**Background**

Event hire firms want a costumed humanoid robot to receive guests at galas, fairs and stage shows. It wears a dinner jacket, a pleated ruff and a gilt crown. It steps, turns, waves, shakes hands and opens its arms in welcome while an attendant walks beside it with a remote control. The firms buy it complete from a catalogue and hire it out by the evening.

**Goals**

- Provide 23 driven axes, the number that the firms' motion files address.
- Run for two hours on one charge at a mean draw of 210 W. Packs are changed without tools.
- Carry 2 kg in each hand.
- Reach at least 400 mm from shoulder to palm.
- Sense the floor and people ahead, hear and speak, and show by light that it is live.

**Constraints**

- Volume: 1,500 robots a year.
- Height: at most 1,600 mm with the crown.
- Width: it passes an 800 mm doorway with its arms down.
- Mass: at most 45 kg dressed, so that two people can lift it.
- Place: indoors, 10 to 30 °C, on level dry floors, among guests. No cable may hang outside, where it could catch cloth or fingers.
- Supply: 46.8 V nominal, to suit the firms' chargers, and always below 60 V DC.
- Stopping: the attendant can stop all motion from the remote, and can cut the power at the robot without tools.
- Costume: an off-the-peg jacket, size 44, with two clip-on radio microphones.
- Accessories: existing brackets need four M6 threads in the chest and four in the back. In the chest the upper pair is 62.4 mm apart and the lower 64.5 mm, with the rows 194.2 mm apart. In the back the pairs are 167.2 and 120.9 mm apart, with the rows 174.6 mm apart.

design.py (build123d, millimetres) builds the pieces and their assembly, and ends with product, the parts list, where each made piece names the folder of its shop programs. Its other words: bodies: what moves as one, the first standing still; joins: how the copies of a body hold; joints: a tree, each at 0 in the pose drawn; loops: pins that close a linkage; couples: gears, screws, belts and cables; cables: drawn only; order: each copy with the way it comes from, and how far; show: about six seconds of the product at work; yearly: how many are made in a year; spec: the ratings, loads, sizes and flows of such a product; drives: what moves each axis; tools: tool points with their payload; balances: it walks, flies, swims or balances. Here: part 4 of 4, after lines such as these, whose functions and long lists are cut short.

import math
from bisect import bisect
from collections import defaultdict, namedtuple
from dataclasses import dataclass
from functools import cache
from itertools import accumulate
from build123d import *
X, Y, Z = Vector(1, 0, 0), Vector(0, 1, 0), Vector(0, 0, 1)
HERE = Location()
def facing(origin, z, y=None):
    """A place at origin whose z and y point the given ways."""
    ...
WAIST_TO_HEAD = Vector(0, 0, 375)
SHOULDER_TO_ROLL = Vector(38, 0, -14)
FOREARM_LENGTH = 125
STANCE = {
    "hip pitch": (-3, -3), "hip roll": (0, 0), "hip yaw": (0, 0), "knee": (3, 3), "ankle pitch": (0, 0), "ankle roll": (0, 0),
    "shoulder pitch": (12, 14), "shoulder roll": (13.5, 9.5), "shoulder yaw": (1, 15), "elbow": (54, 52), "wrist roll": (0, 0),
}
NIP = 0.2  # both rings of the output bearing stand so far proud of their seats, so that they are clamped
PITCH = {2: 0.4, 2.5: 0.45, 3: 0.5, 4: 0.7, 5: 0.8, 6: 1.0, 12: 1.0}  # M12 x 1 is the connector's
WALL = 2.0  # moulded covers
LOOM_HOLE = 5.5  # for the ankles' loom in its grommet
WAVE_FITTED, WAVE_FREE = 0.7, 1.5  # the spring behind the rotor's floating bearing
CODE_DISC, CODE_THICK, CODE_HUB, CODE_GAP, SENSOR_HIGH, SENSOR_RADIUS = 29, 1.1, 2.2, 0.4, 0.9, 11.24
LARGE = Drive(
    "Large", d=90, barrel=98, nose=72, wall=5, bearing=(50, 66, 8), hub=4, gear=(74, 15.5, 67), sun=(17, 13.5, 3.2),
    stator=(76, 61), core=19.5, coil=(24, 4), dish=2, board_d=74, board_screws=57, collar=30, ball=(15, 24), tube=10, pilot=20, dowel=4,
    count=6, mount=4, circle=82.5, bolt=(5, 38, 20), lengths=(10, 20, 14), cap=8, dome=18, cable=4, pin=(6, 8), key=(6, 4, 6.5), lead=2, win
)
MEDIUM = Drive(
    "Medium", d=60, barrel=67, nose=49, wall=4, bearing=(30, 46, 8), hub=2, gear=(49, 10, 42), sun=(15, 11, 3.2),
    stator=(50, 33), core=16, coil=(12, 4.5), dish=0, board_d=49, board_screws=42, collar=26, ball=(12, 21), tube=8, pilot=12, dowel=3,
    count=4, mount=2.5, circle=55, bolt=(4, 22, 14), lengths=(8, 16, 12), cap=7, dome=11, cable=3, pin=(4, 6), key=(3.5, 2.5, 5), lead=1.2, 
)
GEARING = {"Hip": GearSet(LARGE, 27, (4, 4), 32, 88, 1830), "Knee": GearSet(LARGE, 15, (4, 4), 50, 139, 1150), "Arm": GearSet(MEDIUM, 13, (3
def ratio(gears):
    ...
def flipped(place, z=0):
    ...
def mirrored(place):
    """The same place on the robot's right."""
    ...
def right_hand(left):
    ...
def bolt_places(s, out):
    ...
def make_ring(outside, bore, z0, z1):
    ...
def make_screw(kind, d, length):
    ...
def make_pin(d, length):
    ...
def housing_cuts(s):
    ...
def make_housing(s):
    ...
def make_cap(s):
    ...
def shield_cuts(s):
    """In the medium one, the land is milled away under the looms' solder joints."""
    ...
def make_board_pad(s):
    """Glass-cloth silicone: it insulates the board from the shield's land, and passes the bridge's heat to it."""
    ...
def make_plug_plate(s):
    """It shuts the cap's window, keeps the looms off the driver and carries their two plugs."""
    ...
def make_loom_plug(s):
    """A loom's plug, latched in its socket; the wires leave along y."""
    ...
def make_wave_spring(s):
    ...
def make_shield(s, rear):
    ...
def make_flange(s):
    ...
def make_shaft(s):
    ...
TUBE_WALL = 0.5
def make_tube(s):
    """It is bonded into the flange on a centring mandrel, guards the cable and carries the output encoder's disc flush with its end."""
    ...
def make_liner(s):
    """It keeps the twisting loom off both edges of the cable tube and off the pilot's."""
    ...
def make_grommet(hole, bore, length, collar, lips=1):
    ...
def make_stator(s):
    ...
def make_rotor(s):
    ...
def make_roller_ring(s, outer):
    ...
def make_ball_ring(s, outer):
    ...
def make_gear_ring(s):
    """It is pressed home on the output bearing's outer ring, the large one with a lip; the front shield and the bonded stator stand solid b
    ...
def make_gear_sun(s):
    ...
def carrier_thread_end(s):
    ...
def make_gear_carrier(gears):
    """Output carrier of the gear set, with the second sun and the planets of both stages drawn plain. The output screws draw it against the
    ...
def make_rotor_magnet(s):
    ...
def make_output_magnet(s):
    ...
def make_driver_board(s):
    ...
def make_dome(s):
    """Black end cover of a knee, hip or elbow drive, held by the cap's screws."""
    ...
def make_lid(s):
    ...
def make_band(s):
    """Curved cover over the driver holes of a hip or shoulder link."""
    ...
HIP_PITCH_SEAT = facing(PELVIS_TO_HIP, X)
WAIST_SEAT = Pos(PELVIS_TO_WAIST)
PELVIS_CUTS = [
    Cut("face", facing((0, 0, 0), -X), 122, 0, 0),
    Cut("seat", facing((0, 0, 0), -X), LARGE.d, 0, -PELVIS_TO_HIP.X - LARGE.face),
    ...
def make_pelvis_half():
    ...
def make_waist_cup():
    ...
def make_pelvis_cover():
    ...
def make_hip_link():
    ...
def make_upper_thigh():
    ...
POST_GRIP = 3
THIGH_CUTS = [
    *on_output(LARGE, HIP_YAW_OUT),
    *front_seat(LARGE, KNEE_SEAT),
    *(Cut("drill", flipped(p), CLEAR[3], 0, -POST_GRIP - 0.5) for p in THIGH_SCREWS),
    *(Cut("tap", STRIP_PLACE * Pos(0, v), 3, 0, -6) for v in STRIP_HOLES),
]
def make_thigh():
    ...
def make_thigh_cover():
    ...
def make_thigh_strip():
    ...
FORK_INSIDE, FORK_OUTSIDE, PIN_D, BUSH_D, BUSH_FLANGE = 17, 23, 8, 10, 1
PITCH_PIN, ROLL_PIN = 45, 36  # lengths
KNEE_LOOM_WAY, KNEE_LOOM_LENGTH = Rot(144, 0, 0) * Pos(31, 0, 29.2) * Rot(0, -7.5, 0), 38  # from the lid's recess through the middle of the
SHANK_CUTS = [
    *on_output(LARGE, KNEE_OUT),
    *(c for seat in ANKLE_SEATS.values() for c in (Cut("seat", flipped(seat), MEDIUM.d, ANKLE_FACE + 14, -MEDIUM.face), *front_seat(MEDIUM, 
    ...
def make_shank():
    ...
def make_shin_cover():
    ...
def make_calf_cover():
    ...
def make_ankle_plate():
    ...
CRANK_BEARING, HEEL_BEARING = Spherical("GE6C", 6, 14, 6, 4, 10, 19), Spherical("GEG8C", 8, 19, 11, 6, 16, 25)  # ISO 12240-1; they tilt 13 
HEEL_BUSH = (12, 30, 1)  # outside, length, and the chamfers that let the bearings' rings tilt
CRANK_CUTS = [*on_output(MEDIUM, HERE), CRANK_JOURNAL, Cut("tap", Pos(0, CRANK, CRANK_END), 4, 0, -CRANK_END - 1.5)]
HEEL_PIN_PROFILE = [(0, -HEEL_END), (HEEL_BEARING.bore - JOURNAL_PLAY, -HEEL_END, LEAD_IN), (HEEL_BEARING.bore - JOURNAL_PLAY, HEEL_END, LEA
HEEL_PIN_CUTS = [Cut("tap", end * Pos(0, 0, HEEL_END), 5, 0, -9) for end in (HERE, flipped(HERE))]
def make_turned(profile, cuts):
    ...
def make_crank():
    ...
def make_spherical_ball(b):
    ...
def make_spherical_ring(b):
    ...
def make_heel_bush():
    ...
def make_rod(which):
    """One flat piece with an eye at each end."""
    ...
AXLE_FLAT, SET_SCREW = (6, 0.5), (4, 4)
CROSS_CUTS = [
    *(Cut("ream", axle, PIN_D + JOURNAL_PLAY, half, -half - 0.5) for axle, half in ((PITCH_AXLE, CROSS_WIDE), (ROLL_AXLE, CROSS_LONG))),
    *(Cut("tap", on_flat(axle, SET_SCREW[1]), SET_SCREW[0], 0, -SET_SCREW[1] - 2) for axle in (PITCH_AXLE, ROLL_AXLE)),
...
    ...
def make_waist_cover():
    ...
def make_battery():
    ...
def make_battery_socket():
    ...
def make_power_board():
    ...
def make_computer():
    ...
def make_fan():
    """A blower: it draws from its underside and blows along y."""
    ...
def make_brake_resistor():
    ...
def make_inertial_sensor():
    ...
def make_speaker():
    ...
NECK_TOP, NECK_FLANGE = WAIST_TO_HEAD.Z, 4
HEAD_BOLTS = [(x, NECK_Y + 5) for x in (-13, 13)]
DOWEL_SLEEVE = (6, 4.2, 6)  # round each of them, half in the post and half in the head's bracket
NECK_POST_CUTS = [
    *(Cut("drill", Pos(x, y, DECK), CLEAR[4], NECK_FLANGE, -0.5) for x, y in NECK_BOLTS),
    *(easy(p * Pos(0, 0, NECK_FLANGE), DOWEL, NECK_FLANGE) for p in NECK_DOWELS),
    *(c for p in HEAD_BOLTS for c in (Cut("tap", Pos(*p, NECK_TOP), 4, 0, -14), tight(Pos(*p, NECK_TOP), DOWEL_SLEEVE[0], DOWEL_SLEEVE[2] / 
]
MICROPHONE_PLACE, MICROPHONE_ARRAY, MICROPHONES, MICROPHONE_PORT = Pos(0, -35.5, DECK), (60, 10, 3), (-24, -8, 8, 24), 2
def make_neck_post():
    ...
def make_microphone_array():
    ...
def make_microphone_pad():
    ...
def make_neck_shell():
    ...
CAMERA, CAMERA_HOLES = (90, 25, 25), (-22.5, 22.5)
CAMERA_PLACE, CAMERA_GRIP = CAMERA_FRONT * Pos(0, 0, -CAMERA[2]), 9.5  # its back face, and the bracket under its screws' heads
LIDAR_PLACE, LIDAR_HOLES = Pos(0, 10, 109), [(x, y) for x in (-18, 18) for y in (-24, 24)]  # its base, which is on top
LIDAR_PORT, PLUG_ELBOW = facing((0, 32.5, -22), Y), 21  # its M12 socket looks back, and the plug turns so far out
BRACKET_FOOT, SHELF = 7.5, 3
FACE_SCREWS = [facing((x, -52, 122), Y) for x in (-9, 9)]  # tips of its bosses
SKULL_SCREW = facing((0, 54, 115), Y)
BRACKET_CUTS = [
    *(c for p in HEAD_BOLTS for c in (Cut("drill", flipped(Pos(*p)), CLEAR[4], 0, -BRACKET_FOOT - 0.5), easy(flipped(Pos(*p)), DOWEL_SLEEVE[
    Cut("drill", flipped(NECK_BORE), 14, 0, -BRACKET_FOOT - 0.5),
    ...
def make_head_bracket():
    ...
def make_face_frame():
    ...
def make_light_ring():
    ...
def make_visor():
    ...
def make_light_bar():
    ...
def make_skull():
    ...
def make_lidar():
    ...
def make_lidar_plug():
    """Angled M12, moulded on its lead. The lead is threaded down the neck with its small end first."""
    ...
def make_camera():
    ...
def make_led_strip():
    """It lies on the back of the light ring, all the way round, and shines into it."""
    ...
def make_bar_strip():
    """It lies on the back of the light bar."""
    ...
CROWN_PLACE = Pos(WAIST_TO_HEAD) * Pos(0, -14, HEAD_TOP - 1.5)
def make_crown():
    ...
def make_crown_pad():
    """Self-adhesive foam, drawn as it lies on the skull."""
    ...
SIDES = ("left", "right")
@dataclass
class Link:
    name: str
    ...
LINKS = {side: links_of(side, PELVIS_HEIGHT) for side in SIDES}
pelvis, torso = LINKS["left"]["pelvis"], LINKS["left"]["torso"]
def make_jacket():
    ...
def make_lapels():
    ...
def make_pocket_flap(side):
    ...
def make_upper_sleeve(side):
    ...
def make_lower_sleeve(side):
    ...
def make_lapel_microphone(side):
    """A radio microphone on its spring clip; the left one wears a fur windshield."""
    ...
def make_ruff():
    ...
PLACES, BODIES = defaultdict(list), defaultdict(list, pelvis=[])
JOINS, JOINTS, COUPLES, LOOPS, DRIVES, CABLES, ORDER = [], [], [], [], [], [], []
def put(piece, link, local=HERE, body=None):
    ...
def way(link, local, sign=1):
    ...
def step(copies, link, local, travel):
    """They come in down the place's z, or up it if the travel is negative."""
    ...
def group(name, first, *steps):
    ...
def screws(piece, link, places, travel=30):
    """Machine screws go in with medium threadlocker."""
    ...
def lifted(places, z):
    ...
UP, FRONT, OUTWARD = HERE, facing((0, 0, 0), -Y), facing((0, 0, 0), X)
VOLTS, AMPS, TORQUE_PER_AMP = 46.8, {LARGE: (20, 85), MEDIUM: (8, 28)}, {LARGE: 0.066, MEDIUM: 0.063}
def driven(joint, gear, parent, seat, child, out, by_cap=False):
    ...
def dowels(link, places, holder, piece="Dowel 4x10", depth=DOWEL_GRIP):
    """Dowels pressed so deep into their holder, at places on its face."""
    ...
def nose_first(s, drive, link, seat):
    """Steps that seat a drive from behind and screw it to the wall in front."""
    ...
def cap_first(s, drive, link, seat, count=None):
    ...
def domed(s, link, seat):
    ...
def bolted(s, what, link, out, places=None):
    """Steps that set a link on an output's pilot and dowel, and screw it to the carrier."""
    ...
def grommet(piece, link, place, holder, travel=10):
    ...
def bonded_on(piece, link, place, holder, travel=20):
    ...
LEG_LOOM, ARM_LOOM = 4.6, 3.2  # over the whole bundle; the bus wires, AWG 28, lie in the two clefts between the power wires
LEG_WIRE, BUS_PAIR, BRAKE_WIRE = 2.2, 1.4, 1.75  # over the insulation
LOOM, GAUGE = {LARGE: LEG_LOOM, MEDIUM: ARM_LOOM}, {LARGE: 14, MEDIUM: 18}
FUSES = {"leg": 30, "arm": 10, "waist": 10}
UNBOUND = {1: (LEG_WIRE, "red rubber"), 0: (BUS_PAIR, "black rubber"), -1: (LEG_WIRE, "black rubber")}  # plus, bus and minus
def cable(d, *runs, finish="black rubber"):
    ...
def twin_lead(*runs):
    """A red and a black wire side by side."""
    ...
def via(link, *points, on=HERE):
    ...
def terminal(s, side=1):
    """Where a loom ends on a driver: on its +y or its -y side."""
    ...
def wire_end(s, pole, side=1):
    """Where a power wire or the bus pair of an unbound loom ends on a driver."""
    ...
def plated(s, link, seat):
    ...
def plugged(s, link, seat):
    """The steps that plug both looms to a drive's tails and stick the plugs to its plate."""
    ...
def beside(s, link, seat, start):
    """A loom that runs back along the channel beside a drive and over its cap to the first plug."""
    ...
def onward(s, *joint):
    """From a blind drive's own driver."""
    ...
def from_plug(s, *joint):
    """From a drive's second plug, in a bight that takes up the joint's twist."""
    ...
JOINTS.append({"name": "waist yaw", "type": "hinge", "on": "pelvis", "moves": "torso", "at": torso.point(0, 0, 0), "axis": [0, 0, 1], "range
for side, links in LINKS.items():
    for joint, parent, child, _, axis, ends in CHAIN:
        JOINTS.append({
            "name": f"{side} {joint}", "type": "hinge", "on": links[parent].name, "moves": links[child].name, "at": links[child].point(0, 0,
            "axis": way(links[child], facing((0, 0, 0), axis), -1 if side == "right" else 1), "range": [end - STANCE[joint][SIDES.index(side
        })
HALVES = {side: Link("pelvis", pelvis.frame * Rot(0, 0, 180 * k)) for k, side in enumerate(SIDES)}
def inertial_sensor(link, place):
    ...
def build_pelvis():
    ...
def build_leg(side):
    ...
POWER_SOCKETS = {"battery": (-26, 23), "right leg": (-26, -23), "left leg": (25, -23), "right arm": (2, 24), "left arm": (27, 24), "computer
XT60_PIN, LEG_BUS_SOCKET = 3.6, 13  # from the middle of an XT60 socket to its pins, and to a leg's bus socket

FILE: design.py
def from_power(socket, aside=0):
    x, y = POWER_SOCKETS[socket]
    return via(torso, (x + aside, y, POWER_BOARD[2] + 2), (x + aside, y, 20), on=POWER_PLACE)

def build_torso():
    frame = put("Torso frame", torso)
    steps = [grommet("Battery lead grommet", torso, BATTERY_LEAD, frame)]
    for side, seat in zip(SIDES, SHOULDER_SEATS):
        steps += cap_first(MEDIUM, driven(f"{side} shoulder pitch", "Arm", torso, seat, LINKS[side]["shoulder"], SHOULDER_PITCH_OUT, by_cap=True), torso, seat)
    for piece, place, holes, thick, screw in (
        ("Power board", POWER_PLACE, POWER_HOLES, POWER_BOARD[2], "Screw M3x8"), ("Computer", COMPUTER_PLACE, COMPUTER_HOLES, 1.6, "Screw M3x8"),
        *(("Fan", place, FAN_HOLES, FAN[1], "Screw M3x20") for place in FAN_PLACES), ("Brake resistor", BRAKE_PLACE, BRAKE_HOLES, 2, "Screw M3x6"),
        ("Speaker", SPEAKER_PLACE, SPEAKER_HOLES, 3, "Screw M3x6"), ("Battery socket", SOCKET_PLACE, SOCKET_HOLES, 3, "Screw M3x6"),
    ):
        steps += [step(put(piece, torso, place), torso, place, 100), screws(screw, torso, [place * Pos(*h, thick) for h in holes], 100)]
    steps += [step(put("Waist cover", torso), torso, UP, -60), screws("Screw M3x6", torso, lifted(WAIST_COVER_SCREWS, WALL))]
    seated, bolts = bolted(LARGE, group("torso", frame, *steps), torso, HERE)
    under_the_board = {"put": bolts["put"], "path": [way(torso, UP, 22), way(torso, FRONT, 20), way(torso, UP, 36), way(torso, FRONT, 80)]}
    battery = put("Battery", torso)
    microphones = [bonded_on(piece, torso, MICROPHONE_PLACE * Pos(0, 0, z), holder) for piece, z, holder in (
        ("Microphone pad", 0, frame), ("Microphone array", FOAM, "Microphone pad-1"), ("Microphone pad", FOAM + MICROPHONE_ARRAY[2], "Microphone array-1"))]
    JOINS.append([battery, frame, "snap"])
    return [
        seated, under_the_board, *inertial_sensor(torso, TORSO_SENSOR), *microphones, bonded_on("Speaker gasket", torso, SPEAKER_PLACE * Pos(0, 0, SPEAKER_RIM[2]), "Speaker-1"),
        dowels(torso, NECK_DOWELS, frame), step(put("Neck post", torso), torso, UP, 30), screws("Screw M4x10", torso, [Pos(x, y, DECK + NECK_FLANGE) for x, y in NECK_BOLTS]),
        step(put("Chest shell", torso), torso, FRONT, 100), screws("Tapping screw", torso, lifted(CHEST_SCREWS, POST_GRIP), 120),
        step(put("Back shell", torso), torso, FRONT, -100), screws("Screw M6x8", torso, lifted(BACK_M6, WALL)), step(battery, torso, OUTWARD, 200),
    ]


head = Link("torso", torso.frame * Pos(WAIST_TO_HEAD))


def build_head():
    bracket, frame, ring, visor, bar, skull = (put(piece, head) for piece in ("Head bracket", "Face frame", "Light ring", "Visor", "Light bar", "Skull"))
    strip, short = put("LED strip", head), put("Short LED strip", head)
    JOINS.extend([[ring, frame, "glue"], [visor, ring, "glue"], [bar, visor, "glue"], [strip, ring, "glue"], [short, bar, "glue"]])
    face = group("face", frame, *(step(piece, head, FRONT, -70) for piece in (ring, visor, bar, strip, short)))
    return [
        dowels(head, [Pos(*p) for p in HEAD_BOLTS], "Neck post-1", "Dowel sleeve", DOWEL_SLEEVE[2] / 2),
        step(put("Neck shell", torso), torso, UP, 80), step(bracket, head, UP, 30), screws("Screw M4x20", head, [Pos(x, y, BRACKET_FOOT) for x, y in HEAD_BOLTS], 140),
        step(put("Depth camera", head, CAMERA_PLACE), head, CAMERA_PLACE, 20), screws("Screw M3x12", head, [flipped(CAMERA_PLACE * Pos(x, 0), -CAMERA_GRIP) for x in CAMERA_HOLES]),
        {"put": [put("Lidar", head, LIDAR_PLACE)], "from": [0, 1, 0], "travel": 90}, screws("Screw M3x6", head, [LIDAR_PLACE * Pos(*h, SHELF) for h in LIDAR_HOLES]),
        screws("Lidar plug", head, [LIDAR_PLACE * LIDAR_PORT]), step(face, head, FRONT, 80), screws("Tapping screw", head, lifted(FACE_SCREWS, POST_GRIP), 110),
        step(skull, head, FRONT, -110), screws("Screw M3x8", head, lifted([SKULL_SCREW], WALL)),
    ]


# ---------------------------------------------------------------- arms
def on_hub(what, link, d):
    return [*bolted(MEDIUM, put("Arm hub", link, ARM_OUT), link, ARM_OUT), step(what, link, ARM_OUT, 60), *(screws("Sunk screw M4x12", link, [p], 15) for p in hub_screws(ARM_OUT, d))]


def build_arm(side):
    shoulder, fork, arm, elbow, forearm = (LINKS[side][name] for name in ("shoulder", "fork", "upper arm", "elbow link", "forearm"))
    own = lambda piece, link, local=HERE: put(f"{side.title()} {piece}", link, local)
    shoulder_link, fork_link, elbow_link = own("shoulder link", shoulder), own("shoulder fork", fork), own("elbow link", elbow)
    hand, core = own("hand", forearm, WRIST), put("Hand core", forearm, WRIST)
    JOINS.append([hand, core, "overmould"])
    handed = group(forearm.name, put("Forearm", forearm), step(group(f"{side} hand", core, step(hand, forearm, UP, -50)), forearm, UP, -40),
                   screws("Screw M4x14", forearm, lifted(HAND_SCREWS, WRIST_WALL - FOREARM_LENGTH), FOREARM_LENGTH + 20))
    roll = driven(f"{side} shoulder roll", "Arm", shoulder, SHOULDER_ROLL_SEAT, fork, SHOULDER_ROLL_OUT)
    yaw = driven(f"{side} shoulder yaw", "Arm", fork, SHOULDER_YAW_SEAT, arm, ARM_OUT, by_cap=True)
    bend = driven(f"{side} elbow", "Arm", arm, ELBOW_SEAT, elbow, ELBOW_OUT)
    wrist = driven(f"{side} wrist roll", "Arm", elbow, WRIST_SEAT, forearm, ARM_OUT, by_cap=True)
    elbow_group = group(elbow.name, elbow_link, *cap_first(MEDIUM, wrist, elbow, WRIST_SEAT))
    fork_group = group(
        fork.name, fork_link, *cap_first(MEDIUM, yaw, fork, SHOULDER_YAW_SEAT), *on_hub(own("upper arm", arm), arm, UPPER_ARM_SCREWS_D),
        *nose_first(MEDIUM, bend, arm, ELBOW_SEAT), plated(MEDIUM, arm, ELBOW_SEAT), *bolted(MEDIUM, elbow_group, elbow, ELBOW_OUT),
        *plugged(MEDIUM, arm, ELBOW_SEAT), *domed(MEDIUM, arm, ELBOW_SEAT), bonded_on("Medium lid", elbow, ELBOW_OUT * Pos(0, 0, ARM_LID), elbow_link),
    )
    seat, inlet = SHOULDER_SEATS[SIDES.index(side)], terminal(MEDIUM)
    x = 12 if side == "left" else -12
    cable(ARM_LOOM, from_power(f"{side} arm"), up_the_front(x), via(torso, (x, -10, 250)), via(torso, (0, inlet[1], MEDIUM.end - 12), inlet, on=seat))
    cable(ARM_LOOM, onward(MEDIUM, torso, seat, shoulder, SHOULDER_PITCH_OUT), via(shoulder, (7, 2, 0)), beside(MEDIUM, shoulder, SHOULDER_ROLL_SEAT, 18))
    cable(ARM_LOOM, from_plug(MEDIUM, shoulder, SHOULDER_ROLL_SEAT, fork, SHOULDER_ROLL_OUT),
          via(fork, (0, -34, -4), (0, -33.5, -11), (0.5, -31, -19), (3.5, -28.2, -32), (4, -27, -38), (4, -25.5, -44), (4, -21, -47.5)),
          via(fork, (5.5, -14, MEDIUM.end - 2.5), (7, -4, MEDIUM.end - 2.5), (6, 8, MEDIUM.end - 2), (1.5, 16, MEDIUM.end - 1), inlet, on=SHOULDER_YAW_SEAT))
    cable(ARM_LOOM, onward(MEDIUM, fork, SHOULDER_YAW_SEAT, arm, ARM_OUT), via(arm, (0, -1, -30), (-4, -5, -46)), beside(MEDIUM, arm, ELBOW_SEAT, 12))
    cable(ARM_LOOM, from_plug(MEDIUM, arm, ELBOW_SEAT, elbow, ELBOW_OUT),
          via(elbow, (36, -4, 0), (35.5, -11, 0), (33, -19, -1), (30.2, -33, -6.5), (27.5, -39.5, -7), (22, -44.5, -7)),
          via(elbow, (6, 15, MEDIUM.end - 2.5), inlet, on=WRIST_SEAT))
    return [
        *bolted(MEDIUM, shoulder_link, shoulder, SHOULDER_PITCH_OUT, bolt_places(MEDIUM, SHOULDER_PITCH_OUT)), *nose_first(MEDIUM, roll, shoulder, SHOULDER_ROLL_SEAT),
        plated(MEDIUM, shoulder, SHOULDER_ROLL_SEAT), bonded_on("Shoulder band", shoulder, facing(SHOULDER_TO_ROLL, (7, 0, 0.5), Y), shoulder_link),
        {"put": [fork_group], "path": [way(fork, FRONT, 3.5), way(fork, facing((0, 0, 0), (1, 0, -1)), 120)]}, bolted(MEDIUM, fork_group, fork, SHOULDER_ROLL_OUT)[1],
        *plugged(MEDIUM, shoulder, SHOULDER_ROLL_SEAT), bonded_on("Medium lid", fork, SHOULDER_ROLL_OUT * Pos(0, 0, ARM_LID), fork_link), bonded_on("Medium lid", fork, FORK_REAR_LID, fork_link),
        *on_hub(handed, forearm, FOREARM_SCREWS_D),
    ]


def up_the_front(x):
    """Looms pass the battery between the frame and the chest shell."""
    return via(torso, (x, -40, 89), (x, -52, 97), (x, -55, 112), (x, -55, BAFFLE), (x, -55, 215), (x, -54.5, 230), (x, -47, 237.5), (x, -32, 238))


def down_the_waist(x, y):
    return via(torso, (x, y, 14), (x, y, 6), (x, y, -20)) + via(pelvis, (x, y, LARGE.shield_back), (x, y, LARGE.board_back - 3.5), on=WAIST_SEAT)


# The outer power wire, the bus pair and the inner power wire of the left leg: a point over the waist, and the place in its cable tube
WAIST_LANES = {1: ((13, 3, 27), (2.8, 0.9)), 0: ((4, 2, 35), (0.8, 0.1)), -1: ((10, -1, 34), (2.5, -1.4))}


def wire_torso():
    for pole, finish in ((1, "red rubber"), (-1, "black rubber")):
        y = BATTERY_LEAD.position.Y - pole * (BATTERY_WIRE / 2 + 0.1)
        run = [(-81.5, y, 190), (-87, y, 182), (-86, y, 167), (-83.3, y, 152), (-84, y, 106), (-80, y, 94), (-71, y, 90.5), (-58, y, 91), (-38, y + 6, 88)]
        cable(BATTERY_WIRE, via(torso, *run), from_power("battery", XT60_PIN * pole)[::-1], finish=finish)
        cable(BRAKE_WIRE, from_power("brake", -2 * pole), via(torso, (-52, 14, 84 + pole), (-54, 38, 88 + pole), (-46, 49, 88 + 2 * pole)),
              via(torso, (17, 33 * pole, 8), (1.5, 32 * pole, 8), on=BRAKE_PLACE), finish=finish)
    for side, x in zip(SIDES, (1, -1)):
        for pole, (d, finish) in UNBOUND.items():
            over, lane = WAIST_LANES[pole * x]
            pad = wire_end(LARGE, pole)
            cable(d, from_power(f"{side} leg", pole * XT60_PIN if pole else -x * LEG_BUS_SOCKET), via(torso, (x * over[0], *over[1:])), down_the_waist(x * lane[0], lane[1]),
                  via(pelvis, *((2 * x, 1.2 * x * pad[0], z) for z in (48, 36, 28))), via(HALVES[side], (pad[0], pad[1] + 1, LARGE.end + 1.5), pad, on=HIP_PITCH_SEAT), finish=finish)
    cable(ARM_LOOM, from_power("waist"), via(torso, (-3, -5, 38)), down_the_waist(0, -2.4),
          via(pelvis, (0, -6, LARGE.end - 1), (0, 3 - LARGE.loom_radius, LARGE.end), terminal(LARGE, -1), on=WAIST_SEAT))
    port = lambda x, y: via(torso, (x, y * 1.3, 5), (x, y * 1.03, 5), on=COMPUTER_PLACE)
    cable(4, from_power("computer")[:1], via(torso, (0, 19, 40), (0, 8, 28), (0, 20, 16), (0, 34, 17), (1, 45, 30), (3, 45.7, 115), (-2.5, 45.7, 140), (-2.5, 43.3, 150), (-2.5, 43.1, 158)))
    cable(1.5, via(pelvis, (17.3, 37.5, 43), (10, 41, 45), (2, 42, 47), (0, 35, 47.5), (0, 22, 47.8), (0, 12, 48), (0, 5, 51)), down_the_waist(0, 2.9)[::-1],
          via(torso, (6, 10, 20), (7, 36, 20), (7, 43, 32), (7, 42.5, 115), (-5, 42.3, 138), (-6, 42.3, 150), (-6, 44.2, 158)))  # the pelvis's inertial sensor
    cable(1.5, via(torso, (-80, 24, 127.7), (-80.5, 30, 137), (-79.5, 42, 141), (-70, 43, 142), (-14, 42.3, 142), (-7.8, 42.3, 149), (-7.8, 44.2, 158)))  # the torso's
    for place in FAN_PLACES:
        twin_lead(via(torso, (14, FAN[0] / 2, 3), (14, FAN[0] / 2 + 3, 2), (14, FAN[0] / 2 + 5.5, 1), on=place))
    neck = lambda x, y: via(torso, (x, 30, 256), (x, 8 + y, 290), (x, 8 + y, NECK_TOP - 10), (x, 8 + y, NECK_TOP + 10))
    hoop = lambda sign, y: via(head, (sign * 26, y, 22), (sign * 37, y, 45), (sign * 35, y - 4, 70))
    cable(3, port(-10, 32)[::-1], neck(3, 2), hoop(1, -7), via(head, (38, -4, 80), (39, 18, 85), (37, 43, 87), (28, 57.5, 87), (16.3, 63.5, 87)))  # lidar
    cable(3, port(10, 32)[::-1], neck(-3, 2), hoop(-1, -7), via(head, (-36, -19, 82), (-33.5, -25, 90)), via(head, (-31, -12, -2.5), (-31, -10.3, -1), on=CAMERA_PLACE))  # camera
    twin_lead(from_power("head"), up_the_front(0), via(torso, (0, -6, 262), (0, 4, 300), (0, 4, NECK_TOP + 8)), via(head, (0, -10, 12), (0, -24, 10), (0, -36, 1), (0, -42.7, -4)))  # face lights
    twin_lead(via(head, (48.5, -42.7, 66), (46, -41, 68), (41, -42, 73), (38, -44.2, 76)))  # from the ring's strip to the bar's
    twin_lead(port(-20, 32)[::-1], via(torso, (14, 20, 250), (6, -32, 239), (6, -45, 240), (8, -48, 263)))  # speaker
    cable(1.5, port(26, 32)[::-1], via(torso, (-26, 44, 290), (-42, 33, 313), (-46, 20, 316), (-46, -20, 316), (-41, -33, 316.5), (-30, -35.5, 316.5)))  # microphones


# ---------------------------------------------------------------- dressing
def dress():
    jacket, lapels, ruff = put("Jacket", torso), put("Lapels", torso), put("Ruff", torso)
    pad, crown = put("Crown pad", torso, CROWN_PLACE), put("Crown", torso, CROWN_PLACE)
    parts = [jacket, lapels]
    for side, links in LINKS.items():
        parts += [put(f"{side.title()} pocket flap", torso), put(f"{side.title()} upper sleeve", torso, body=links["fork"].name),
                  put(f"{side.title()} lower sleeve", torso, body=links["elbow link"].name)]
    JOINS.extend([[pad, "Skull-1", "glue"], [crown, pad, "glue"], [ruff, "Neck shell-1", "tie"]])
    microphones = [put(f"{side.title()} lapel microphone", torso) for side in SIDES]
    JOINS.extend([microphone, lapels, "clamp"] for microphone in microphones)
    clipped = [step(microphone, torso, facing((0, 0, 0), along), 20) for microphone, along in zip(microphones, ((-1, -0.2, 0), (1, -0.05, 0)))]
    return [{"put": [ruff], "in_place": "opened"}, {"put": parts, "in_place": "opened"}, *clipped, step(pad, torso, UP, 30), step(crown, torso, UP, 30)]


MAIN_STEPS = [*build_pelvis(), *build_leg("left"), *build_leg("right"), *build_torso(), *build_head(), *build_arm("left"), *build_arm("right"), *dress()]
wire_torso()


def copies(name, piece):
    return [place * piece for place in PLACES[name]]


if __name__ == "__main__":
    assembly = Compound(children=[
        *copies("Large housing", make_housing(LARGE)),  # Large housing
        *copies("Large cap", make_cap(LARGE)),  # Large cap
        *copies("Large front shield", make_shield(LARGE, rear=False)),  # Large front shield
        *copies("Large rear shield", make_shield(LARGE, rear=True)),  # Large rear shield
        *copies("Large flange", make_flange(LARGE)),  # Large flange
        *copies("Large rotor shaft", make_shaft(LARGE)),  # Large rotor shaft
        *copies("Large cable tube", make_tube(LARGE)),  # Large cable tube
        *copies("Large driver board", make_driver_board(LARGE)),  # Large driver board
        *copies("Large stator", make_stator(LARGE)),  # Large stator
        *copies("Large rotor", make_rotor(LARGE)),  # Large rotor
        *copies("Large roller outer ring", make_roller_ring(LARGE, outer=True)),  # Large roller outer ring
        *copies("Large roller inner ring", make_roller_ring(LARGE, outer=False)),  # Large roller inner ring
        *copies("Large ball outer ring", make_ball_ring(LARGE, outer=True)),  # Large ball outer ring
        *copies("Large ball inner ring", make_ball_ring(LARGE, outer=False)),  # Large ball inner ring
        *copies("Large rotor magnet", make_rotor_magnet(LARGE)),  # Large rotor magnet
        *copies("Large output magnet", make_output_magnet(LARGE)),  # Large output magnet
        *copies("Large dowel", make_pin(LARGE.dowel, LARGE.dowel_length)),  # Large dowel
        *copies("Large wave spring", make_wave_spring(LARGE)),  # Large wave spring
        *copies("Large board pad", make_board_pad(LARGE)),  # Large board pad
        *copies("Large ring pin", make_pin(*LARGE.pin)),  # Large ring pin
        *copies("Large cable grommet", make_liner(LARGE)),  # Large cable grommet
        *copies("Large plug plate", make_plug_plate(LARGE)),  # Large plug plate
        *copies("Large loom plug", make_loom_plug(LARGE)),  # Large loom plug
        *copies("Large dome", make_dome(LARGE)),  # Large dome
        *copies("Large lid", make_lid(LARGE)),  # Large lid
        *copies("Medium housing", make_housing(MEDIUM)),  # Medium housing
        *copies("Medium cap", make_cap(MEDIUM)),  # Medium cap
        *copies("Medium front shield", make_shield(MEDIUM, rear=False)),  # Medium front shield
        *copies("Medium rear shield", make_shield(MEDIUM, rear=True)),  # Medium rear shield
        *copies("Medium flange", make_flange(MEDIUM)),  # Medium flange
        *copies("Medium rotor shaft", make_shaft(MEDIUM)),  # Medium rotor shaft
        *copies("Medium cable tube", make_tube(MEDIUM)),  # Medium cable tube
        *copies("Medium driver board", make_driver_board(MEDIUM)),  # Medium driver board
        *copies("Medium stator", make_stator(MEDIUM)),  # Medium stator
        *copies("Medium rotor", make_rotor(MEDIUM)),  # Medium rotor
        *copies("Medium roller outer ring", make_roller_ring(MEDIUM, outer=True)),  # Medium roller outer ring
        *copies("Medium roller inner ring", make_roller_ring(MEDIUM, outer=False)),  # Medium roller inner ring
        *copies("Medium ball outer ring", make_ball_ring(MEDIUM, outer=True)),  # Medium ball outer ring
        *copies("Medium ball inner ring", make_ball_ring(MEDIUM, outer=False)),  # Medium ball inner ring
        *copies("Medium rotor magnet", make_rotor_magnet(MEDIUM)),  # Medium rotor magnet
        *copies("Medium output magnet", make_output_magnet(MEDIUM)),  # Medium output magnet
        *copies("Medium dowel", make_pin(MEDIUM.dowel, MEDIUM.dowel_length)),  # Medium dowel
        *copies("Medium wave spring", make_wave_spring(MEDIUM)),  # Medium wave spring
        *copies("Medium board pad", make_board_pad(MEDIUM)),  # Medium board pad
        *copies("Medium ring pin", make_pin(*MEDIUM.pin)),  # Medium ring pin
        *copies("Medium cable grommet", make_liner(MEDIUM)),  # Medium cable grommet
        *copies("Medium plug plate", make_plug_plate(MEDIUM)),  # Medium plug plate
        *copies("Medium loom plug", make_loom_plug(MEDIUM)),  # Medium loom plug
        *copies("Medium dome", make_dome(MEDIUM)),  # Medium dome
        *copies("Medium lid", make_lid(MEDIUM)),  # Medium lid
        *copies("Hip gear ring", make_gear_ring(LARGE)),  # Hip gear ring
        *copies("Hip gear sun", make_gear_sun(LARGE)),  # Hip gear sun
        *copies("Hip gear carrier", make_gear_carrier(GEARING["Hip"])),  # Hip gear carrier
        *copies("Knee gear ring", make_gear_ring(LARGE)),  # Knee gear ring
        *copies("Knee gear sun", make_gear_sun(LARGE)),  # Knee gear sun
        *copies("Knee gear carrier", make_gear_carrier(GEARING["Knee"])),  # Knee gear carrier
        *copies("Arm gear ring", make_gear_ring(MEDIUM)),  # Arm gear ring
        *copies("Arm gear sun", make_gear_sun(MEDIUM)),  # Arm gear sun
        *copies("Arm gear carrier", make_gear_carrier(GEARING["Arm"])),  # Arm gear carrier
        *copies("Pelvis half", make_pelvis_half()),  # Pelvis half
        *copies("Waist cup", make_waist_cup()),  # Waist cup
        *copies("Pelvis cover", make_pelvis_cover()),  # Pelvis cover
        *copies("Left hip link", make_hip_link()),  # Left hip link
        *copies("Right hip link", right_hand(make_hip_link())),  # Right hip link
        *copies("Hip band", make_band(LARGE)),  # Hip band
        *copies("Upper thigh", make_upper_thigh()),  # Upper thigh
        *copies("Left thigh", make_thigh()),  # Left thigh
        *copies("Right thigh", right_hand(make_thigh())),  # Right thigh
        *copies("Left thigh cover", make_thigh_cover()),  # Left thigh cover
        *copies("Right thigh cover", right_hand(make_thigh_cover())),  # Right thigh cover
        *copies("Thigh strip", make_thigh_strip()),  # Thigh strip
        *copies("Left shank", make_shank()),  # Left shank
        *copies("Right shank", right_hand(make_shank())),  # Right shank
        *copies("Shin cover", make_shin_cover()),  # Shin cover
        *copies("Calf cover", make_calf_cover()),  # Calf cover
        *copies("Ankle plate", make_ankle_plate()),  # Ankle plate
        *copies("Crank", make_crank()),  # Crank
        *copies("Heel bush", make_heel_bush()),  # Heel bush
        *copies("Heel pin", make_turned(HEEL_PIN_PROFILE, HEEL_PIN_CUTS)),  # Heel pin
        *copies("Long rod", make_rod("upper")),  # Long rod
        *copies("Short rod", make_rod("lower")),  # Short rod
        *copies("Crank bearing ring", make_spherical_ring(CRANK_BEARING)),  # Crank bearing ring
        *copies("Crank bearing ball", make_spherical_ball(CRANK_BEARING)),  # Crank bearing ball
        *copies("Heel bearing ring", make_spherical_ring(HEEL_BEARING)),  # Heel bearing ring
        *copies("Heel bearing ball", make_spherical_ball(HEEL_BEARING)),  # Heel bearing ball
        *copies("Ankle cross", make_cross()),  # Ankle cross
        *copies("Bush", make_bush()),  # Bush
        *copies("Pitch pin", make_axle(PITCH_PIN)),  # Pitch pin
        *copies("Roll pin", make_axle(ROLL_PIN)),  # Roll pin
        *copies("Foot", make_foot()),  # Foot
        *copies("Shoe", make_shoe()),  # Shoe
        *copies("Sole", make_sole()),  # Sole
        *copies("Sole washer", make_ring(*SOLE_WASHER[:2], 0, SOLE_WASHER[2])),  # Sole washer
        *copies("Torso frame", make_torso_frame()),  # Torso frame
        *copies("Chest shell", make_chest_shell()),  # Chest shell
        *copies("Back shell", make_back_shell()),  # Back shell
        *copies("Waist cover", make_waist_cover()),  # Waist cover
        *copies("Battery", make_battery()),  # Battery
        *copies("Battery socket", make_battery_socket()),  # Battery socket
        *copies("Power board", make_power_board()),  # Power board
        *copies("Computer", make_computer()),  # Computer
        *copies("Fan", make_fan()),  # Fan
        *copies("Speaker", make_speaker()),  # Speaker
        *copies("Inertial sensor", make_inertial_sensor()),  # Inertial sensor
        *copies("Brake resistor", make_brake_resistor()),  # Brake resistor
        *copies("Speaker gasket", make_ring(*SPEAKER_RIM[:2], 0, FOAM)),  # Speaker gasket
        *copies("Microphone array", make_microphone_array()),  # Microphone array
        *copies("Microphone pad", make_microphone_pad()),  # Microphone pad
        *copies("Neck post", make_neck_post()),  # Neck post
        *copies("Neck shell", make_neck_shell()),  # Neck shell
        *copies("Head bracket", make_head_bracket()),  # Head bracket
        *copies("Face frame", make_face_frame()),  # Face frame
        *copies("Light ring", make_light_ring()),  # Light ring
        *copies("Visor", make_visor()),  # Visor
        *copies("Light bar", make_light_bar()),  # Light bar
        *copies("Skull", make_skull()),  # Skull
        *copies("Lidar", make_lidar()),  # Lidar
        *copies("Depth camera", make_camera()),  # Depth camera
        *copies("LED strip", make_led_strip()),  # LED strip
        *copies("Short LED strip", make_bar_strip()),  # Short LED strip
        *copies("Lidar plug", make_lidar_plug()),  # Lidar plug
        *copies("Left shoulder link", make_shoulder_link()),  # Left shoulder link
        *copies("Right shoulder link", right_hand(make_shoulder_link())),  # Right shoulder link
        *copies("Shoulder band", make_band(MEDIUM)),  # Shoulder band
        *copies("Left shoulder fork", make_fork()),  # Left shoulder fork
        *copies("Right shoulder fork", right_hand(make_fork())),  # Right shoulder fork
        *copies("Arm hub", make_turned(HUB_PROFILE, HUB_CUTS)),  # Arm hub
        *copies("Left upper arm", make_upper_arm()),  # Left upper arm
        *copies("Right upper arm", right_hand(make_upper_arm())),  # Right upper arm
        *copies("Left elbow link", make_elbow_link()),  # Left elbow link
        *copies("Right elbow link", right_hand(make_elbow_link())),  # Right elbow link
        *copies("Forearm", make_forearm()),  # Forearm

        *copies("Hand core", make_turned(CORE_PROFILE, CORE_CUTS)),  # Hand core
        *copies("Left hand", make_hand()),  # Left hand
        *copies("Right hand", right_hand(make_hand())),  # Right hand
        *copies("Loom grommet", make_ring(LOOM_HOLE + 0.1, LOOM_HOLE - 0.5, 0, KNEE_LOOM_LENGTH)),  # Loom grommet
        *copies("Battery lead grommet", make_grommet(BATTERY_HOLE, BATTERY_HOLE - 2, 5, 3, lips=2)),  # Battery lead grommet
        *copies("Jacket", make_jacket()),  # Jacket
        *copies("Lapels", make_lapels()),  # Lapels
        *copies("Left pocket flap", make_pocket_flap("left")),  # Left pocket flap
        *copies("Right pocket flap", make_pocket_flap("right")),  # Right pocket flap
        *copies("Left upper sleeve", make_upper_sleeve("left")),  # Left upper sleeve
        *copies("Right upper sleeve", make_upper_sleeve("right")),  # Right upper sleeve
        *copies("Left lower sleeve", make_lower_sleeve("left")),  # Left lower sleeve
        *copies("Right lower sleeve", make_lower_sleeve("right")),  # Right lower sleeve
        *copies("Left lapel microphone", make_lapel_microphone("left")),  # Left lapel microphone
        *copies("Right lapel microphone", make_lapel_microphone("right")),  # Right lapel microphone
        *copies("Ruff", make_ruff()),  # Ruff
        *copies("Crown", make_crown()),  # Crown
        *copies("Crown pad", make_crown_pad()),  # Crown pad
        *copies("Dowel 2.5x6", make_pin(2.5, 6)),  # Dowel 2.5x6
        *copies("Dowel 2.5x10", make_pin(2.5, 10)),  # Dowel 2.5x10
        *copies("Dowel 2.5x16", make_pin(2.5, 16)),  # Dowel 2.5x16
        *copies("Dowel 4x10", make_pin(4, 10)),  # Dowel 4x10
        *copies("Dowel 4x20", make_pin(4, 20)),  # Dowel 4x20
        *copies("Dowel sleeve", make_ring(*DOWEL_SLEEVE[:2], 0, DOWEL_SLEEVE[2])),  # Dowel sleeve
        *copies("Screw M2x5", make_screw("ISO4762", 2, 5)),  # Screw M2x5
        *copies("Screw M2.5x8", make_screw("ISO7380", 2.5, 8)),  # Screw M2.5x8
        *copies("Screw M2.5x12", make_screw("ISO7380", 2.5, 12)),  # Screw M2.5x12
        *copies("Screw M2.5x16", make_screw("ISO7380", 2.5, 16)),  # Screw M2.5x16
        *copies("Screw M3x6", make_screw("ISO7380", 3, 6)),  # Screw M3x6
        *copies("Screw M3x8", make_screw("ISO7380", 3, 8)),  # Screw M3x8
        *copies("Screw M3x12", make_screw("ISO7380", 3, 12)),  # Screw M3x12
        *copies("Screw M3x20", make_screw("ISO7380", 3, 20)),  # Screw M3x20
        *copies("Screw M4x10", make_screw("ISO7380", 4, 10)),  # Screw M4x10
        *copies("Screw M4x14", make_screw("ISO7380", 4, 14)),  # Screw M4x14
        *copies("Screw M4x20", make_screw("ISO7380", 4, 20)),  # Screw M4x20
        *copies("Screw M5x8", make_screw("ISO7380", 5, 8)),  # Screw M5x8
        *copies("Screw M5x12", make_screw("ISO7380", 5, 12)),  # Screw M5x12
        *copies("Screw M5x20", make_screw("ISO7380", 5, 20)),  # Screw M5x20
        *copies("Screw M6x8", make_screw("ISO7380", 6, 8)),  # Screw M6x8
        *copies("Set screw M4x4", make_screw("ISO4026", *SET_SCREW)),  # Set screw M4x4
        *copies("Sunk screw M4x12", make_screw("ISO10642", 4, 12)),  # Sunk screw M4x12
        *copies("Tapping screw", make_screw("TAPPING", 2.9, 9.5)),  # Tapping screw
    ])


# ================================================================ the product
SILVER, GRAPHITE, BLACK, GLOW = "#b4b5b2 paint", "#26282c paint", "#17181a plastic", "#38c8ff plastic"
CASTING, DIE_CASTING, COVER = "aluminium A356", "aluminium A380", "PC-ABS"  # A356 is solution treated and aged to T6 before it is machined


def made(material, finish, *names):
    return {name: {"folder": name.lower().replace(" ", "_"), "material": material, "finish": finish} for name in names}


def pair(*names):
    return [f"{side.title()} {name}" for name in names for side in SIDES]


def sized(*names):
    return [f"{s.name} {name}" for name in names for s in (LARGE, MEDIUM)]


def bought(name, material, finish, grams, **more):
    return {"bought": name, "material": material, "finish": finish, "grams": grams, **more}


def thread(place, d, z0, z1, male=False):
    return {"male": male, "d": d, "pitch": PITCH[d], "from": list((place * Pos(0, 0, z0)).position), "to": list((place * Pos(0, 0, z1)).position)}


JACKET_NAME = "sequin dinner jacket with satin shawl lapels, size 44"
PIECES = {
    **made("aluminium 6061-T6", GRAPHITE, "Large housing"),
    **made(DIE_CASTING, GRAPHITE, "Medium housing", *sized("cap")),
    **made(DIE_CASTING, "aluminium", *sized("front shield", "rear shield")),
    **made("aluminium 7075-T6", "aluminium", *sized("flange"), "Arm hub"),
    **made("aluminium 6061-T6", "aluminium", "Hand core"),
    **made("alloy steel 42CrMo4", "steel", *sized("rotor shaft")),
    **made("alloy steel 42CrMo4", "blackened steel", "Ankle cross", "Crank", "Heel pin"),
    **made("stainless steel 304", "stainless steel", *sized("cable tube"), "Long rod", "Short rod"),
    **made("silicone", "grey rubber", *sized("board pad")),
    **made("PC", BLACK, *sized("plug plate")),
    **made("foam", "black foam", "Microphone pad", "Speaker gasket"),
    **made("FR4", "green plastic", *sized("driver board"), "Power board"),
    **made(CASTING, SILVER, *pair("hip link", "thigh", "shank", "shoulder link", "shoulder fork", "upper arm", "elbow link"), "Upper thigh", "Forearm"),
    **made(CASTING, GRAPHITE, "Pelvis half", "Waist cup", "Foot", "Head bracket"),
    **made(CASTING, "aluminium", "Torso frame", "Neck post"),
    **made("aluminium 5052-H32", SILVER, "Ankle plate", "Thigh strip"),
    **made(COVER, SILVER, *pair("thigh cover"), *sized("lid"), "Shin cover", "Calf cover", "Hip band", "Shoulder band"),
    **made(COVER, "#cfd0cc paint", "Chest shell", "Back shell"),
    **made(COVER, BLACK, *sized("dome"), "Pelvis cover", "Waist cover", "Neck shell", "Face frame", "Skull"),
    **made("PC", "#0a2a5c plastic", "Visor"),
    **made("PC", GLOW, "Light ring", "Light bar"),
    **made("rubber EPDM", "black rubber", *pair("hand"), "Shoe", "Sole"),
    **made("rubber EPDM", "gold", "Crown"),
    **{f"{end} bearing {part}": bought(f"PTFE-lined spherical plain bearing {b.name}, {b.bore} x {b.outside} x {b.wide}", "steel", finish, grams)
       for end, b, weights in (("Crank", CRANK_BEARING, (2, 2)), ("Heel", HEEL_BEARING, (4, 10))) for part, finish, grams in zip(("ring", "ball"), ("steel", "chrome"), weights)},
    "Heel bush": bought("hardened and ground steel bush {} x {} x {}, ends chamfered {}".format(HEEL_BEARING.bore, *HEEL_BUSH), "steel", "steel", 14),
    "Bush": bought("flanged plain bearing 8 x 10 x 5.5, PTFE-lined bronze", "bronze", "bronze", 2),
    "Sole washer": bought("large plain washer {1} x {0} x {2}".format(*SOLE_WASHER), "steel", "steel", 0.8),
    **{name: bought(f"hardened and ground steel shaft {PIN_D} h6 x {length} with a set screw flat, 58 HRC", "steel", "steel", round(0.39 * length))
       for name, length in (("Pitch pin", PITCH_PIN), ("Roll pin", ROLL_PIN))},
    "Battery": bought("quick-release lithium battery 13S 46.8 V 9000 mAh, 60 A and 120 A for 1 s, with protection board, thermistor, fuse and power switch", "plastic", BLACK, 2500),
    "Loom grommet": bought(f"silicone cable sleeve grommet for a {LOOM_HOLE} hole, {KNEE_LOOM_LENGTH} long", "silicone", "black rubber", 0.4),
    "Battery lead grommet": bought(f"rubber cable grommet for a {BATTERY_HOLE} hole", "rubber", "black rubber", 0.5),
    "Battery socket": bought("blind-mate battery connector 60 V 80 A", "plastic", BLACK, 18),
    "Computer": bought("8-core computer module 12 V 15 W with heat sink, Wi-Fi 6, audio and RS-485 ports", "aluminium", GRAPHITE, 240),
    "Fan": bought("blower fan 40 x 40 x 15, 12 V 1.5 W", "plastic", BLACK, 20),
    "Brake resistor": bought("aluminium-housed wirewound resistor 3.3 ohm, size HS50, 500 J a pulse", "aluminium", "gold", 32),
    "Speaker": bought("closed-back loudspeaker 4 ohm 5 W", "plastic", BLACK, 35),
    "Inertial sensor": bought("six-axis inertial sensor module 5 V", "plastic", BLACK, 4),
    "Microphone array": bought("four-microphone array module 5 V, with echo cancelling", "plastic", "green plastic", 5),
    "LED strip": bought("blue side-bend LED light strip 3 x 2, black jacket, 12 V 2 W, self-adhesive", "plastic", GLOW, 4),
    "Short LED strip": bought("blue LED light strip 3 x 2, black jacket, 12 V 0.5 W, self-adhesive", "plastic", GLOW, 1),
    "Lidar plug": bought("angled M12 plug on the lidar's lead", "plastic", BLACK, 9, threads=[thread(HERE, 12, 1.5, 8.5)]),
    "Lidar": bought("Livox Mid-360 lidar 12 V 6.5 W", "aluminium", GRAPHITE, 265, threads=[*(thread(Pos(*h), 3, 0, -5) for h in LIDAR_HOLES), thread(LIDAR_PORT, 12, 8, 0, male=True)]),
    "Depth camera": bought("RealSense D435i depth camera 5 V 2 W", "aluminium", GRAPHITE, 72, threads=[thread(Pos(x, 0), 3, 0, 4) for x in CAMERA_HOLES]),
    "Jacket": bought(JACKET_NAME, "fabric", "#0b1140 fabric", 560),
    "Lapels": bought(JACKET_NAME, "fabric", "#161618 fabric", 70),
    **{name: bought(JACKET_NAME, "fabric", "#0b1140 fabric", 8) for name in pair("pocket flap")},
    **{name: bought(JACKET_NAME, "fabric", "#0b1140 fabric", 70) for name in pair("upper sleeve", "lower sleeve")},
    "Left lapel microphone": bought("clip-on radio microphone with cell, spring clip and windshield", "plastic", BLACK, 14),
    "Right lapel microphone": bought("clip-on radio microphone with cell and spring clip", "plastic", BLACK, 7),
    "Ruff": bought("pleated linen ruff with tie band", "fabric", "#f0eee4 fabric", 45),
    "Crown pad": bought("self-adhesive foam pad 46 x 6", "foam", "black foam", 2),
    "Dowel sleeve": bought("hollow dowel {} x {} x {}".format(*DOWEL_SLEEVE), "steel", "steel", 0.7),
    "Screw M2x5": {"bought": "ISO4762 M2x5"},
    "Set screw M4x4": {"bought": "ISO4026 M4x4"},
    "Sunk screw M4x12": {"bought": "ISO10642 M4x12"},
    "Tapping screw": {"bought": "TAPPING 2.9x9.5"},
}
PIECES |= {name: {"bought": name.replace("Screw", "ISO7380")} for name in PLACES if name.startswith("Screw") and name not in PIECES}
PIECES |= {name: {"bought": name.replace("Dowel", "ISO2338")} for name in PLACES if name.startswith("Dowel") and name not in PIECES}
for s, roller, ball, (stator, rotor, race) in ((LARGE, "RA5008UU, 7.2", 6802, (250, 190, 40)), (MEDIUM, "of the RA5008's section, 4.5", 6801, (118, 34, 24))):
    motor = f"frameless inner-rotor servo motor {s.stator[0]} x {s.stator_length:g}, bore {s.stator[1]}, 48 V, {TORQUE_PER_AMP[s]} N m/A, {AMPS[s][1]} A peak, with thermistor"
    bearing = "sealed crossed roller bearing {} x {} x {}, {} kN static".format(*s.bearing, roller)
    PIECES |= {
        f"{s.name} stator": bought(motor, "steel", "copper", stator),
        f"{s.name} rotor": bought(motor, "steel", "blackened steel", rotor),
        **{f"{s.name} roller {ring} ring": bought(bearing, "steel", "steel", race) for ring in ("outer", "inner")},
        **{f"{s.name} ball {ring} ring": {"bought": f"BEARING {ball}"} for ring in ("outer", "inner")},
        f"{s.name} rotor magnet": bought(f"nonius encoder disc, 32/31 pole pairs, steel back, {CODE_DISC} x {s.ball[0] - 1}", "steel", "nickel", 3),
        f"{s.name} output magnet": bought(f"nonius encoder disc, 32/31 pole pairs, steel back, {CODE_DISC} x {s.tube}", "steel", "nickel", 3.5),
        f"{s.name} wave spring": bought(f"wave washer for a {ball} bearing, {WAVE_FREE} free, 25 N at {WAVE_FITTED}", "spring steel", "blackened steel", 0.2),
        f"{s.name} dowel": {"bought": f"ISO2338 {s.dowel}x{s.dowel_length}"},
        f"{s.name} ring pin": {"bought": "ISO2338 {}x{}".format(*s.pin)},
        f"{s.name} loom plug": bought(f"keyed and latched wire-to-wire plug and socket, 2 + 2 crimp contacts, for AWG {GAUGE[s]}, 60 V {FUSES['leg' if s is LARGE else 'arm']} A", "plastic", BLACK, 4 if s is LARGE else 2),
        f"{s.name} cable grommet": bought(f"silicone cable sleeve grommet with two lips, for a {s.tube - 2 * TUBE_WALL:g} bore", "silicone", "black rubber", 0.8),
    }
for gear, gears in GEARING.items():
    s = gears.drive
    name = f"two-stage planetary reducer set {s.gear[0]} x {s.gear[1]}, {ratio(gears)}:1, hollow, greased"
    ring, sun, carrier = (102, 2, 195) if s is LARGE else (38, 2, 85)
    PIECES |= {
        f"{gear} gear ring": bought(name, "steel", "blackened steel", ring),
        f"{gear} gear sun": bought(name, "steel", "steel", sun),
        f"{gear} gear carrier": bought(name, "steel", "steel", carrier, threads=[thread(p, s.bolt[0], s.hub_end - NIP, carrier_thread_end(s)) for p in bolt_places(s, HERE)]),
    }
TAPPED = {
    **{f"{s.name} {name}": cuts(s) for s in (LARGE, MEDIUM) for name, cuts in (("housing", housing_cuts), ("rear shield", shield_cuts))},
    **dict.fromkeys(pair("thigh"), THIGH_CUTS), **dict.fromkeys(pair("shank"), SHANK_CUTS), "Pelvis half": PELVIS_CUTS, "Foot": FOOT_CUTS,
    "Crank": CRANK_CUTS, "Ankle cross": CROSS_CUTS, "Heel pin": HEEL_PIN_CUTS, "Hand core": CORE_CUTS,
    "Arm hub": HUB_CUTS, "Torso frame": TORSO_CUTS, "Neck post": NECK_POST_CUTS, "Head bracket": BRACKET_CUTS,
}
for name, cuts in TAPPED.items():
    PIECES[name]["threads"] = [thread(mirrored(c.place) if name.startswith("Right") else c.place, c.d, c.top, c.bottom) for c in cuts if c.kind == "tap"]


def stride(swing, stand):
    return {
        f"{swing} hip pitch": -7, f"{swing} knee": 42, f"{swing} ankle pitch": -30, f"{swing} hip roll": -3, f"{swing} ankle roll": 5, f"{swing} hip yaw": -10,
        f"{swing} shoulder pitch": 10, f"{stand} shoulder pitch": -20, f"{swing} elbow": 8, f"{stand} elbow": -20, f"{swing} shoulder roll": 4, f"{stand} shoulder roll": 4,
    }


AT_REST = {f"{side} {joint}": 0 for side in SIDES for joint in STANCE} | {"waist yaw": 0}
HAND_OUT = {"waist yaw": 7, "right hip roll": -1, "right shoulder pitch": -22, "right shoulder roll": 6, "right shoulder yaw": -12, "right elbow": -28, "right wrist roll": 25, "left wrist roll": 35}
WELCOME = {f"{side} {joint}": angle for side in SIDES for joint, angle in (("shoulder pitch", -18), ("shoulder roll", 38), ("shoulder yaw", 16), ("elbow", -16), ("wrist roll", -80))}
SHOW = [
    {"light": True, "seconds": 0.3},
    {"move": AT_REST | stride("left", "right"), "seconds": 0.6},
    {"move": AT_REST, "seconds": 0.4},
    {"move": AT_REST | stride("right", "left"), "seconds": 0.6},
    {"move": AT_REST | HAND_OUT, "seconds": 0.9},
    {"move": {"right elbow": -12}, "seconds": 0.3},
    {"move": {"right elbow": -28}, "seconds": 0.3},
    {"move": AT_REST | WELCOME | {"waist yaw": -7, "left hip roll": -1}, "seconds": 1.5},
    {"move": AT_REST, "seconds": 1.2},
]

product = {
    "name": "Costumed event humanoid robot, 23 axes",
    "yearly": 1500,
    "pieces": PIECES,
    "bodies": dict(BODIES),
    "joins": JOINS,
    "joints": JOINTS,
    "loops": LOOPS,
    "couples": COUPLES,
    "drives": DRIVES,
    "tools": [{"on": f"{side.title()} hand-1", "at": LINKS[side]["forearm"].point(-12, 0, -FOREARM_LENGTH - 50), "payload_kg": 2} for side in SIDES],
    "balances": True,
    # Rails: 46.8 V (54.6 when full) from the battery, through its own switch and fuse to the power board, which fuses each leg (30 A), each arm
    #   and the waist (10 A) and its converter (3 A); 12 V, 4 A from that for computer, lidar, blowers and, over 0.5 A, the face lights;
    #   5 V from the computer for camera, microphones and inertial sensors; 12, 5 and 3.3 V on each driver.
    # What the battery can't take back, the power board's chopper turns into the brake resistor from 57.7 V; every board has a suppressor.
    #   From 58 V the drivers brake into their own windings.
    # Each of the 23 motors has its three leads and its thermistor on the driver board in its own housing, which also carries both encoders.
    #   A limb's drivers are chained by one loom (power pair and RS-485 pair) through the cable tubes. A large driver gives its motor 85 A
    #   and a medium one 28 A for the 0.2 s that peak torque lasts. They then draw 9 and 3 A at rest, and 20 and 8 A at most.
    # All six drivers of a leg at once draw 96 A, which is 1840 A2s; its fuse melts from 4000. An arm's 40 A are 320 A2s and the waist's 20 A 80;
    #   theirs melt from 700. In each bus cycle the computer shares 110 A out among the drivers, and keeps each branch's mean under three quarters of its fuse.
    #   The power wires are AWG 14 throughout each leg, and AWG 18 in the arms and to the waist.
    # The lapel microphones run on their own cells and have no lead.
    # Lidar, camera, microphones, speaker, inertial sensors and blowers each have a lead to the computer; the face lights one to the power board.
    # There are no brakes and no stop button: the remote has both feet set down and then puts all drivers into damping, a silent bus does so at once,
    #   and the battery's switch cuts them off.
    "cables": CABLES,
    "order": ORDER + MAIN_STEPS,
    "show": SHOW,
    "spec": {"grams": 36000, "volts": VOLTS, "watts": 210, "run_hours": 2},
}
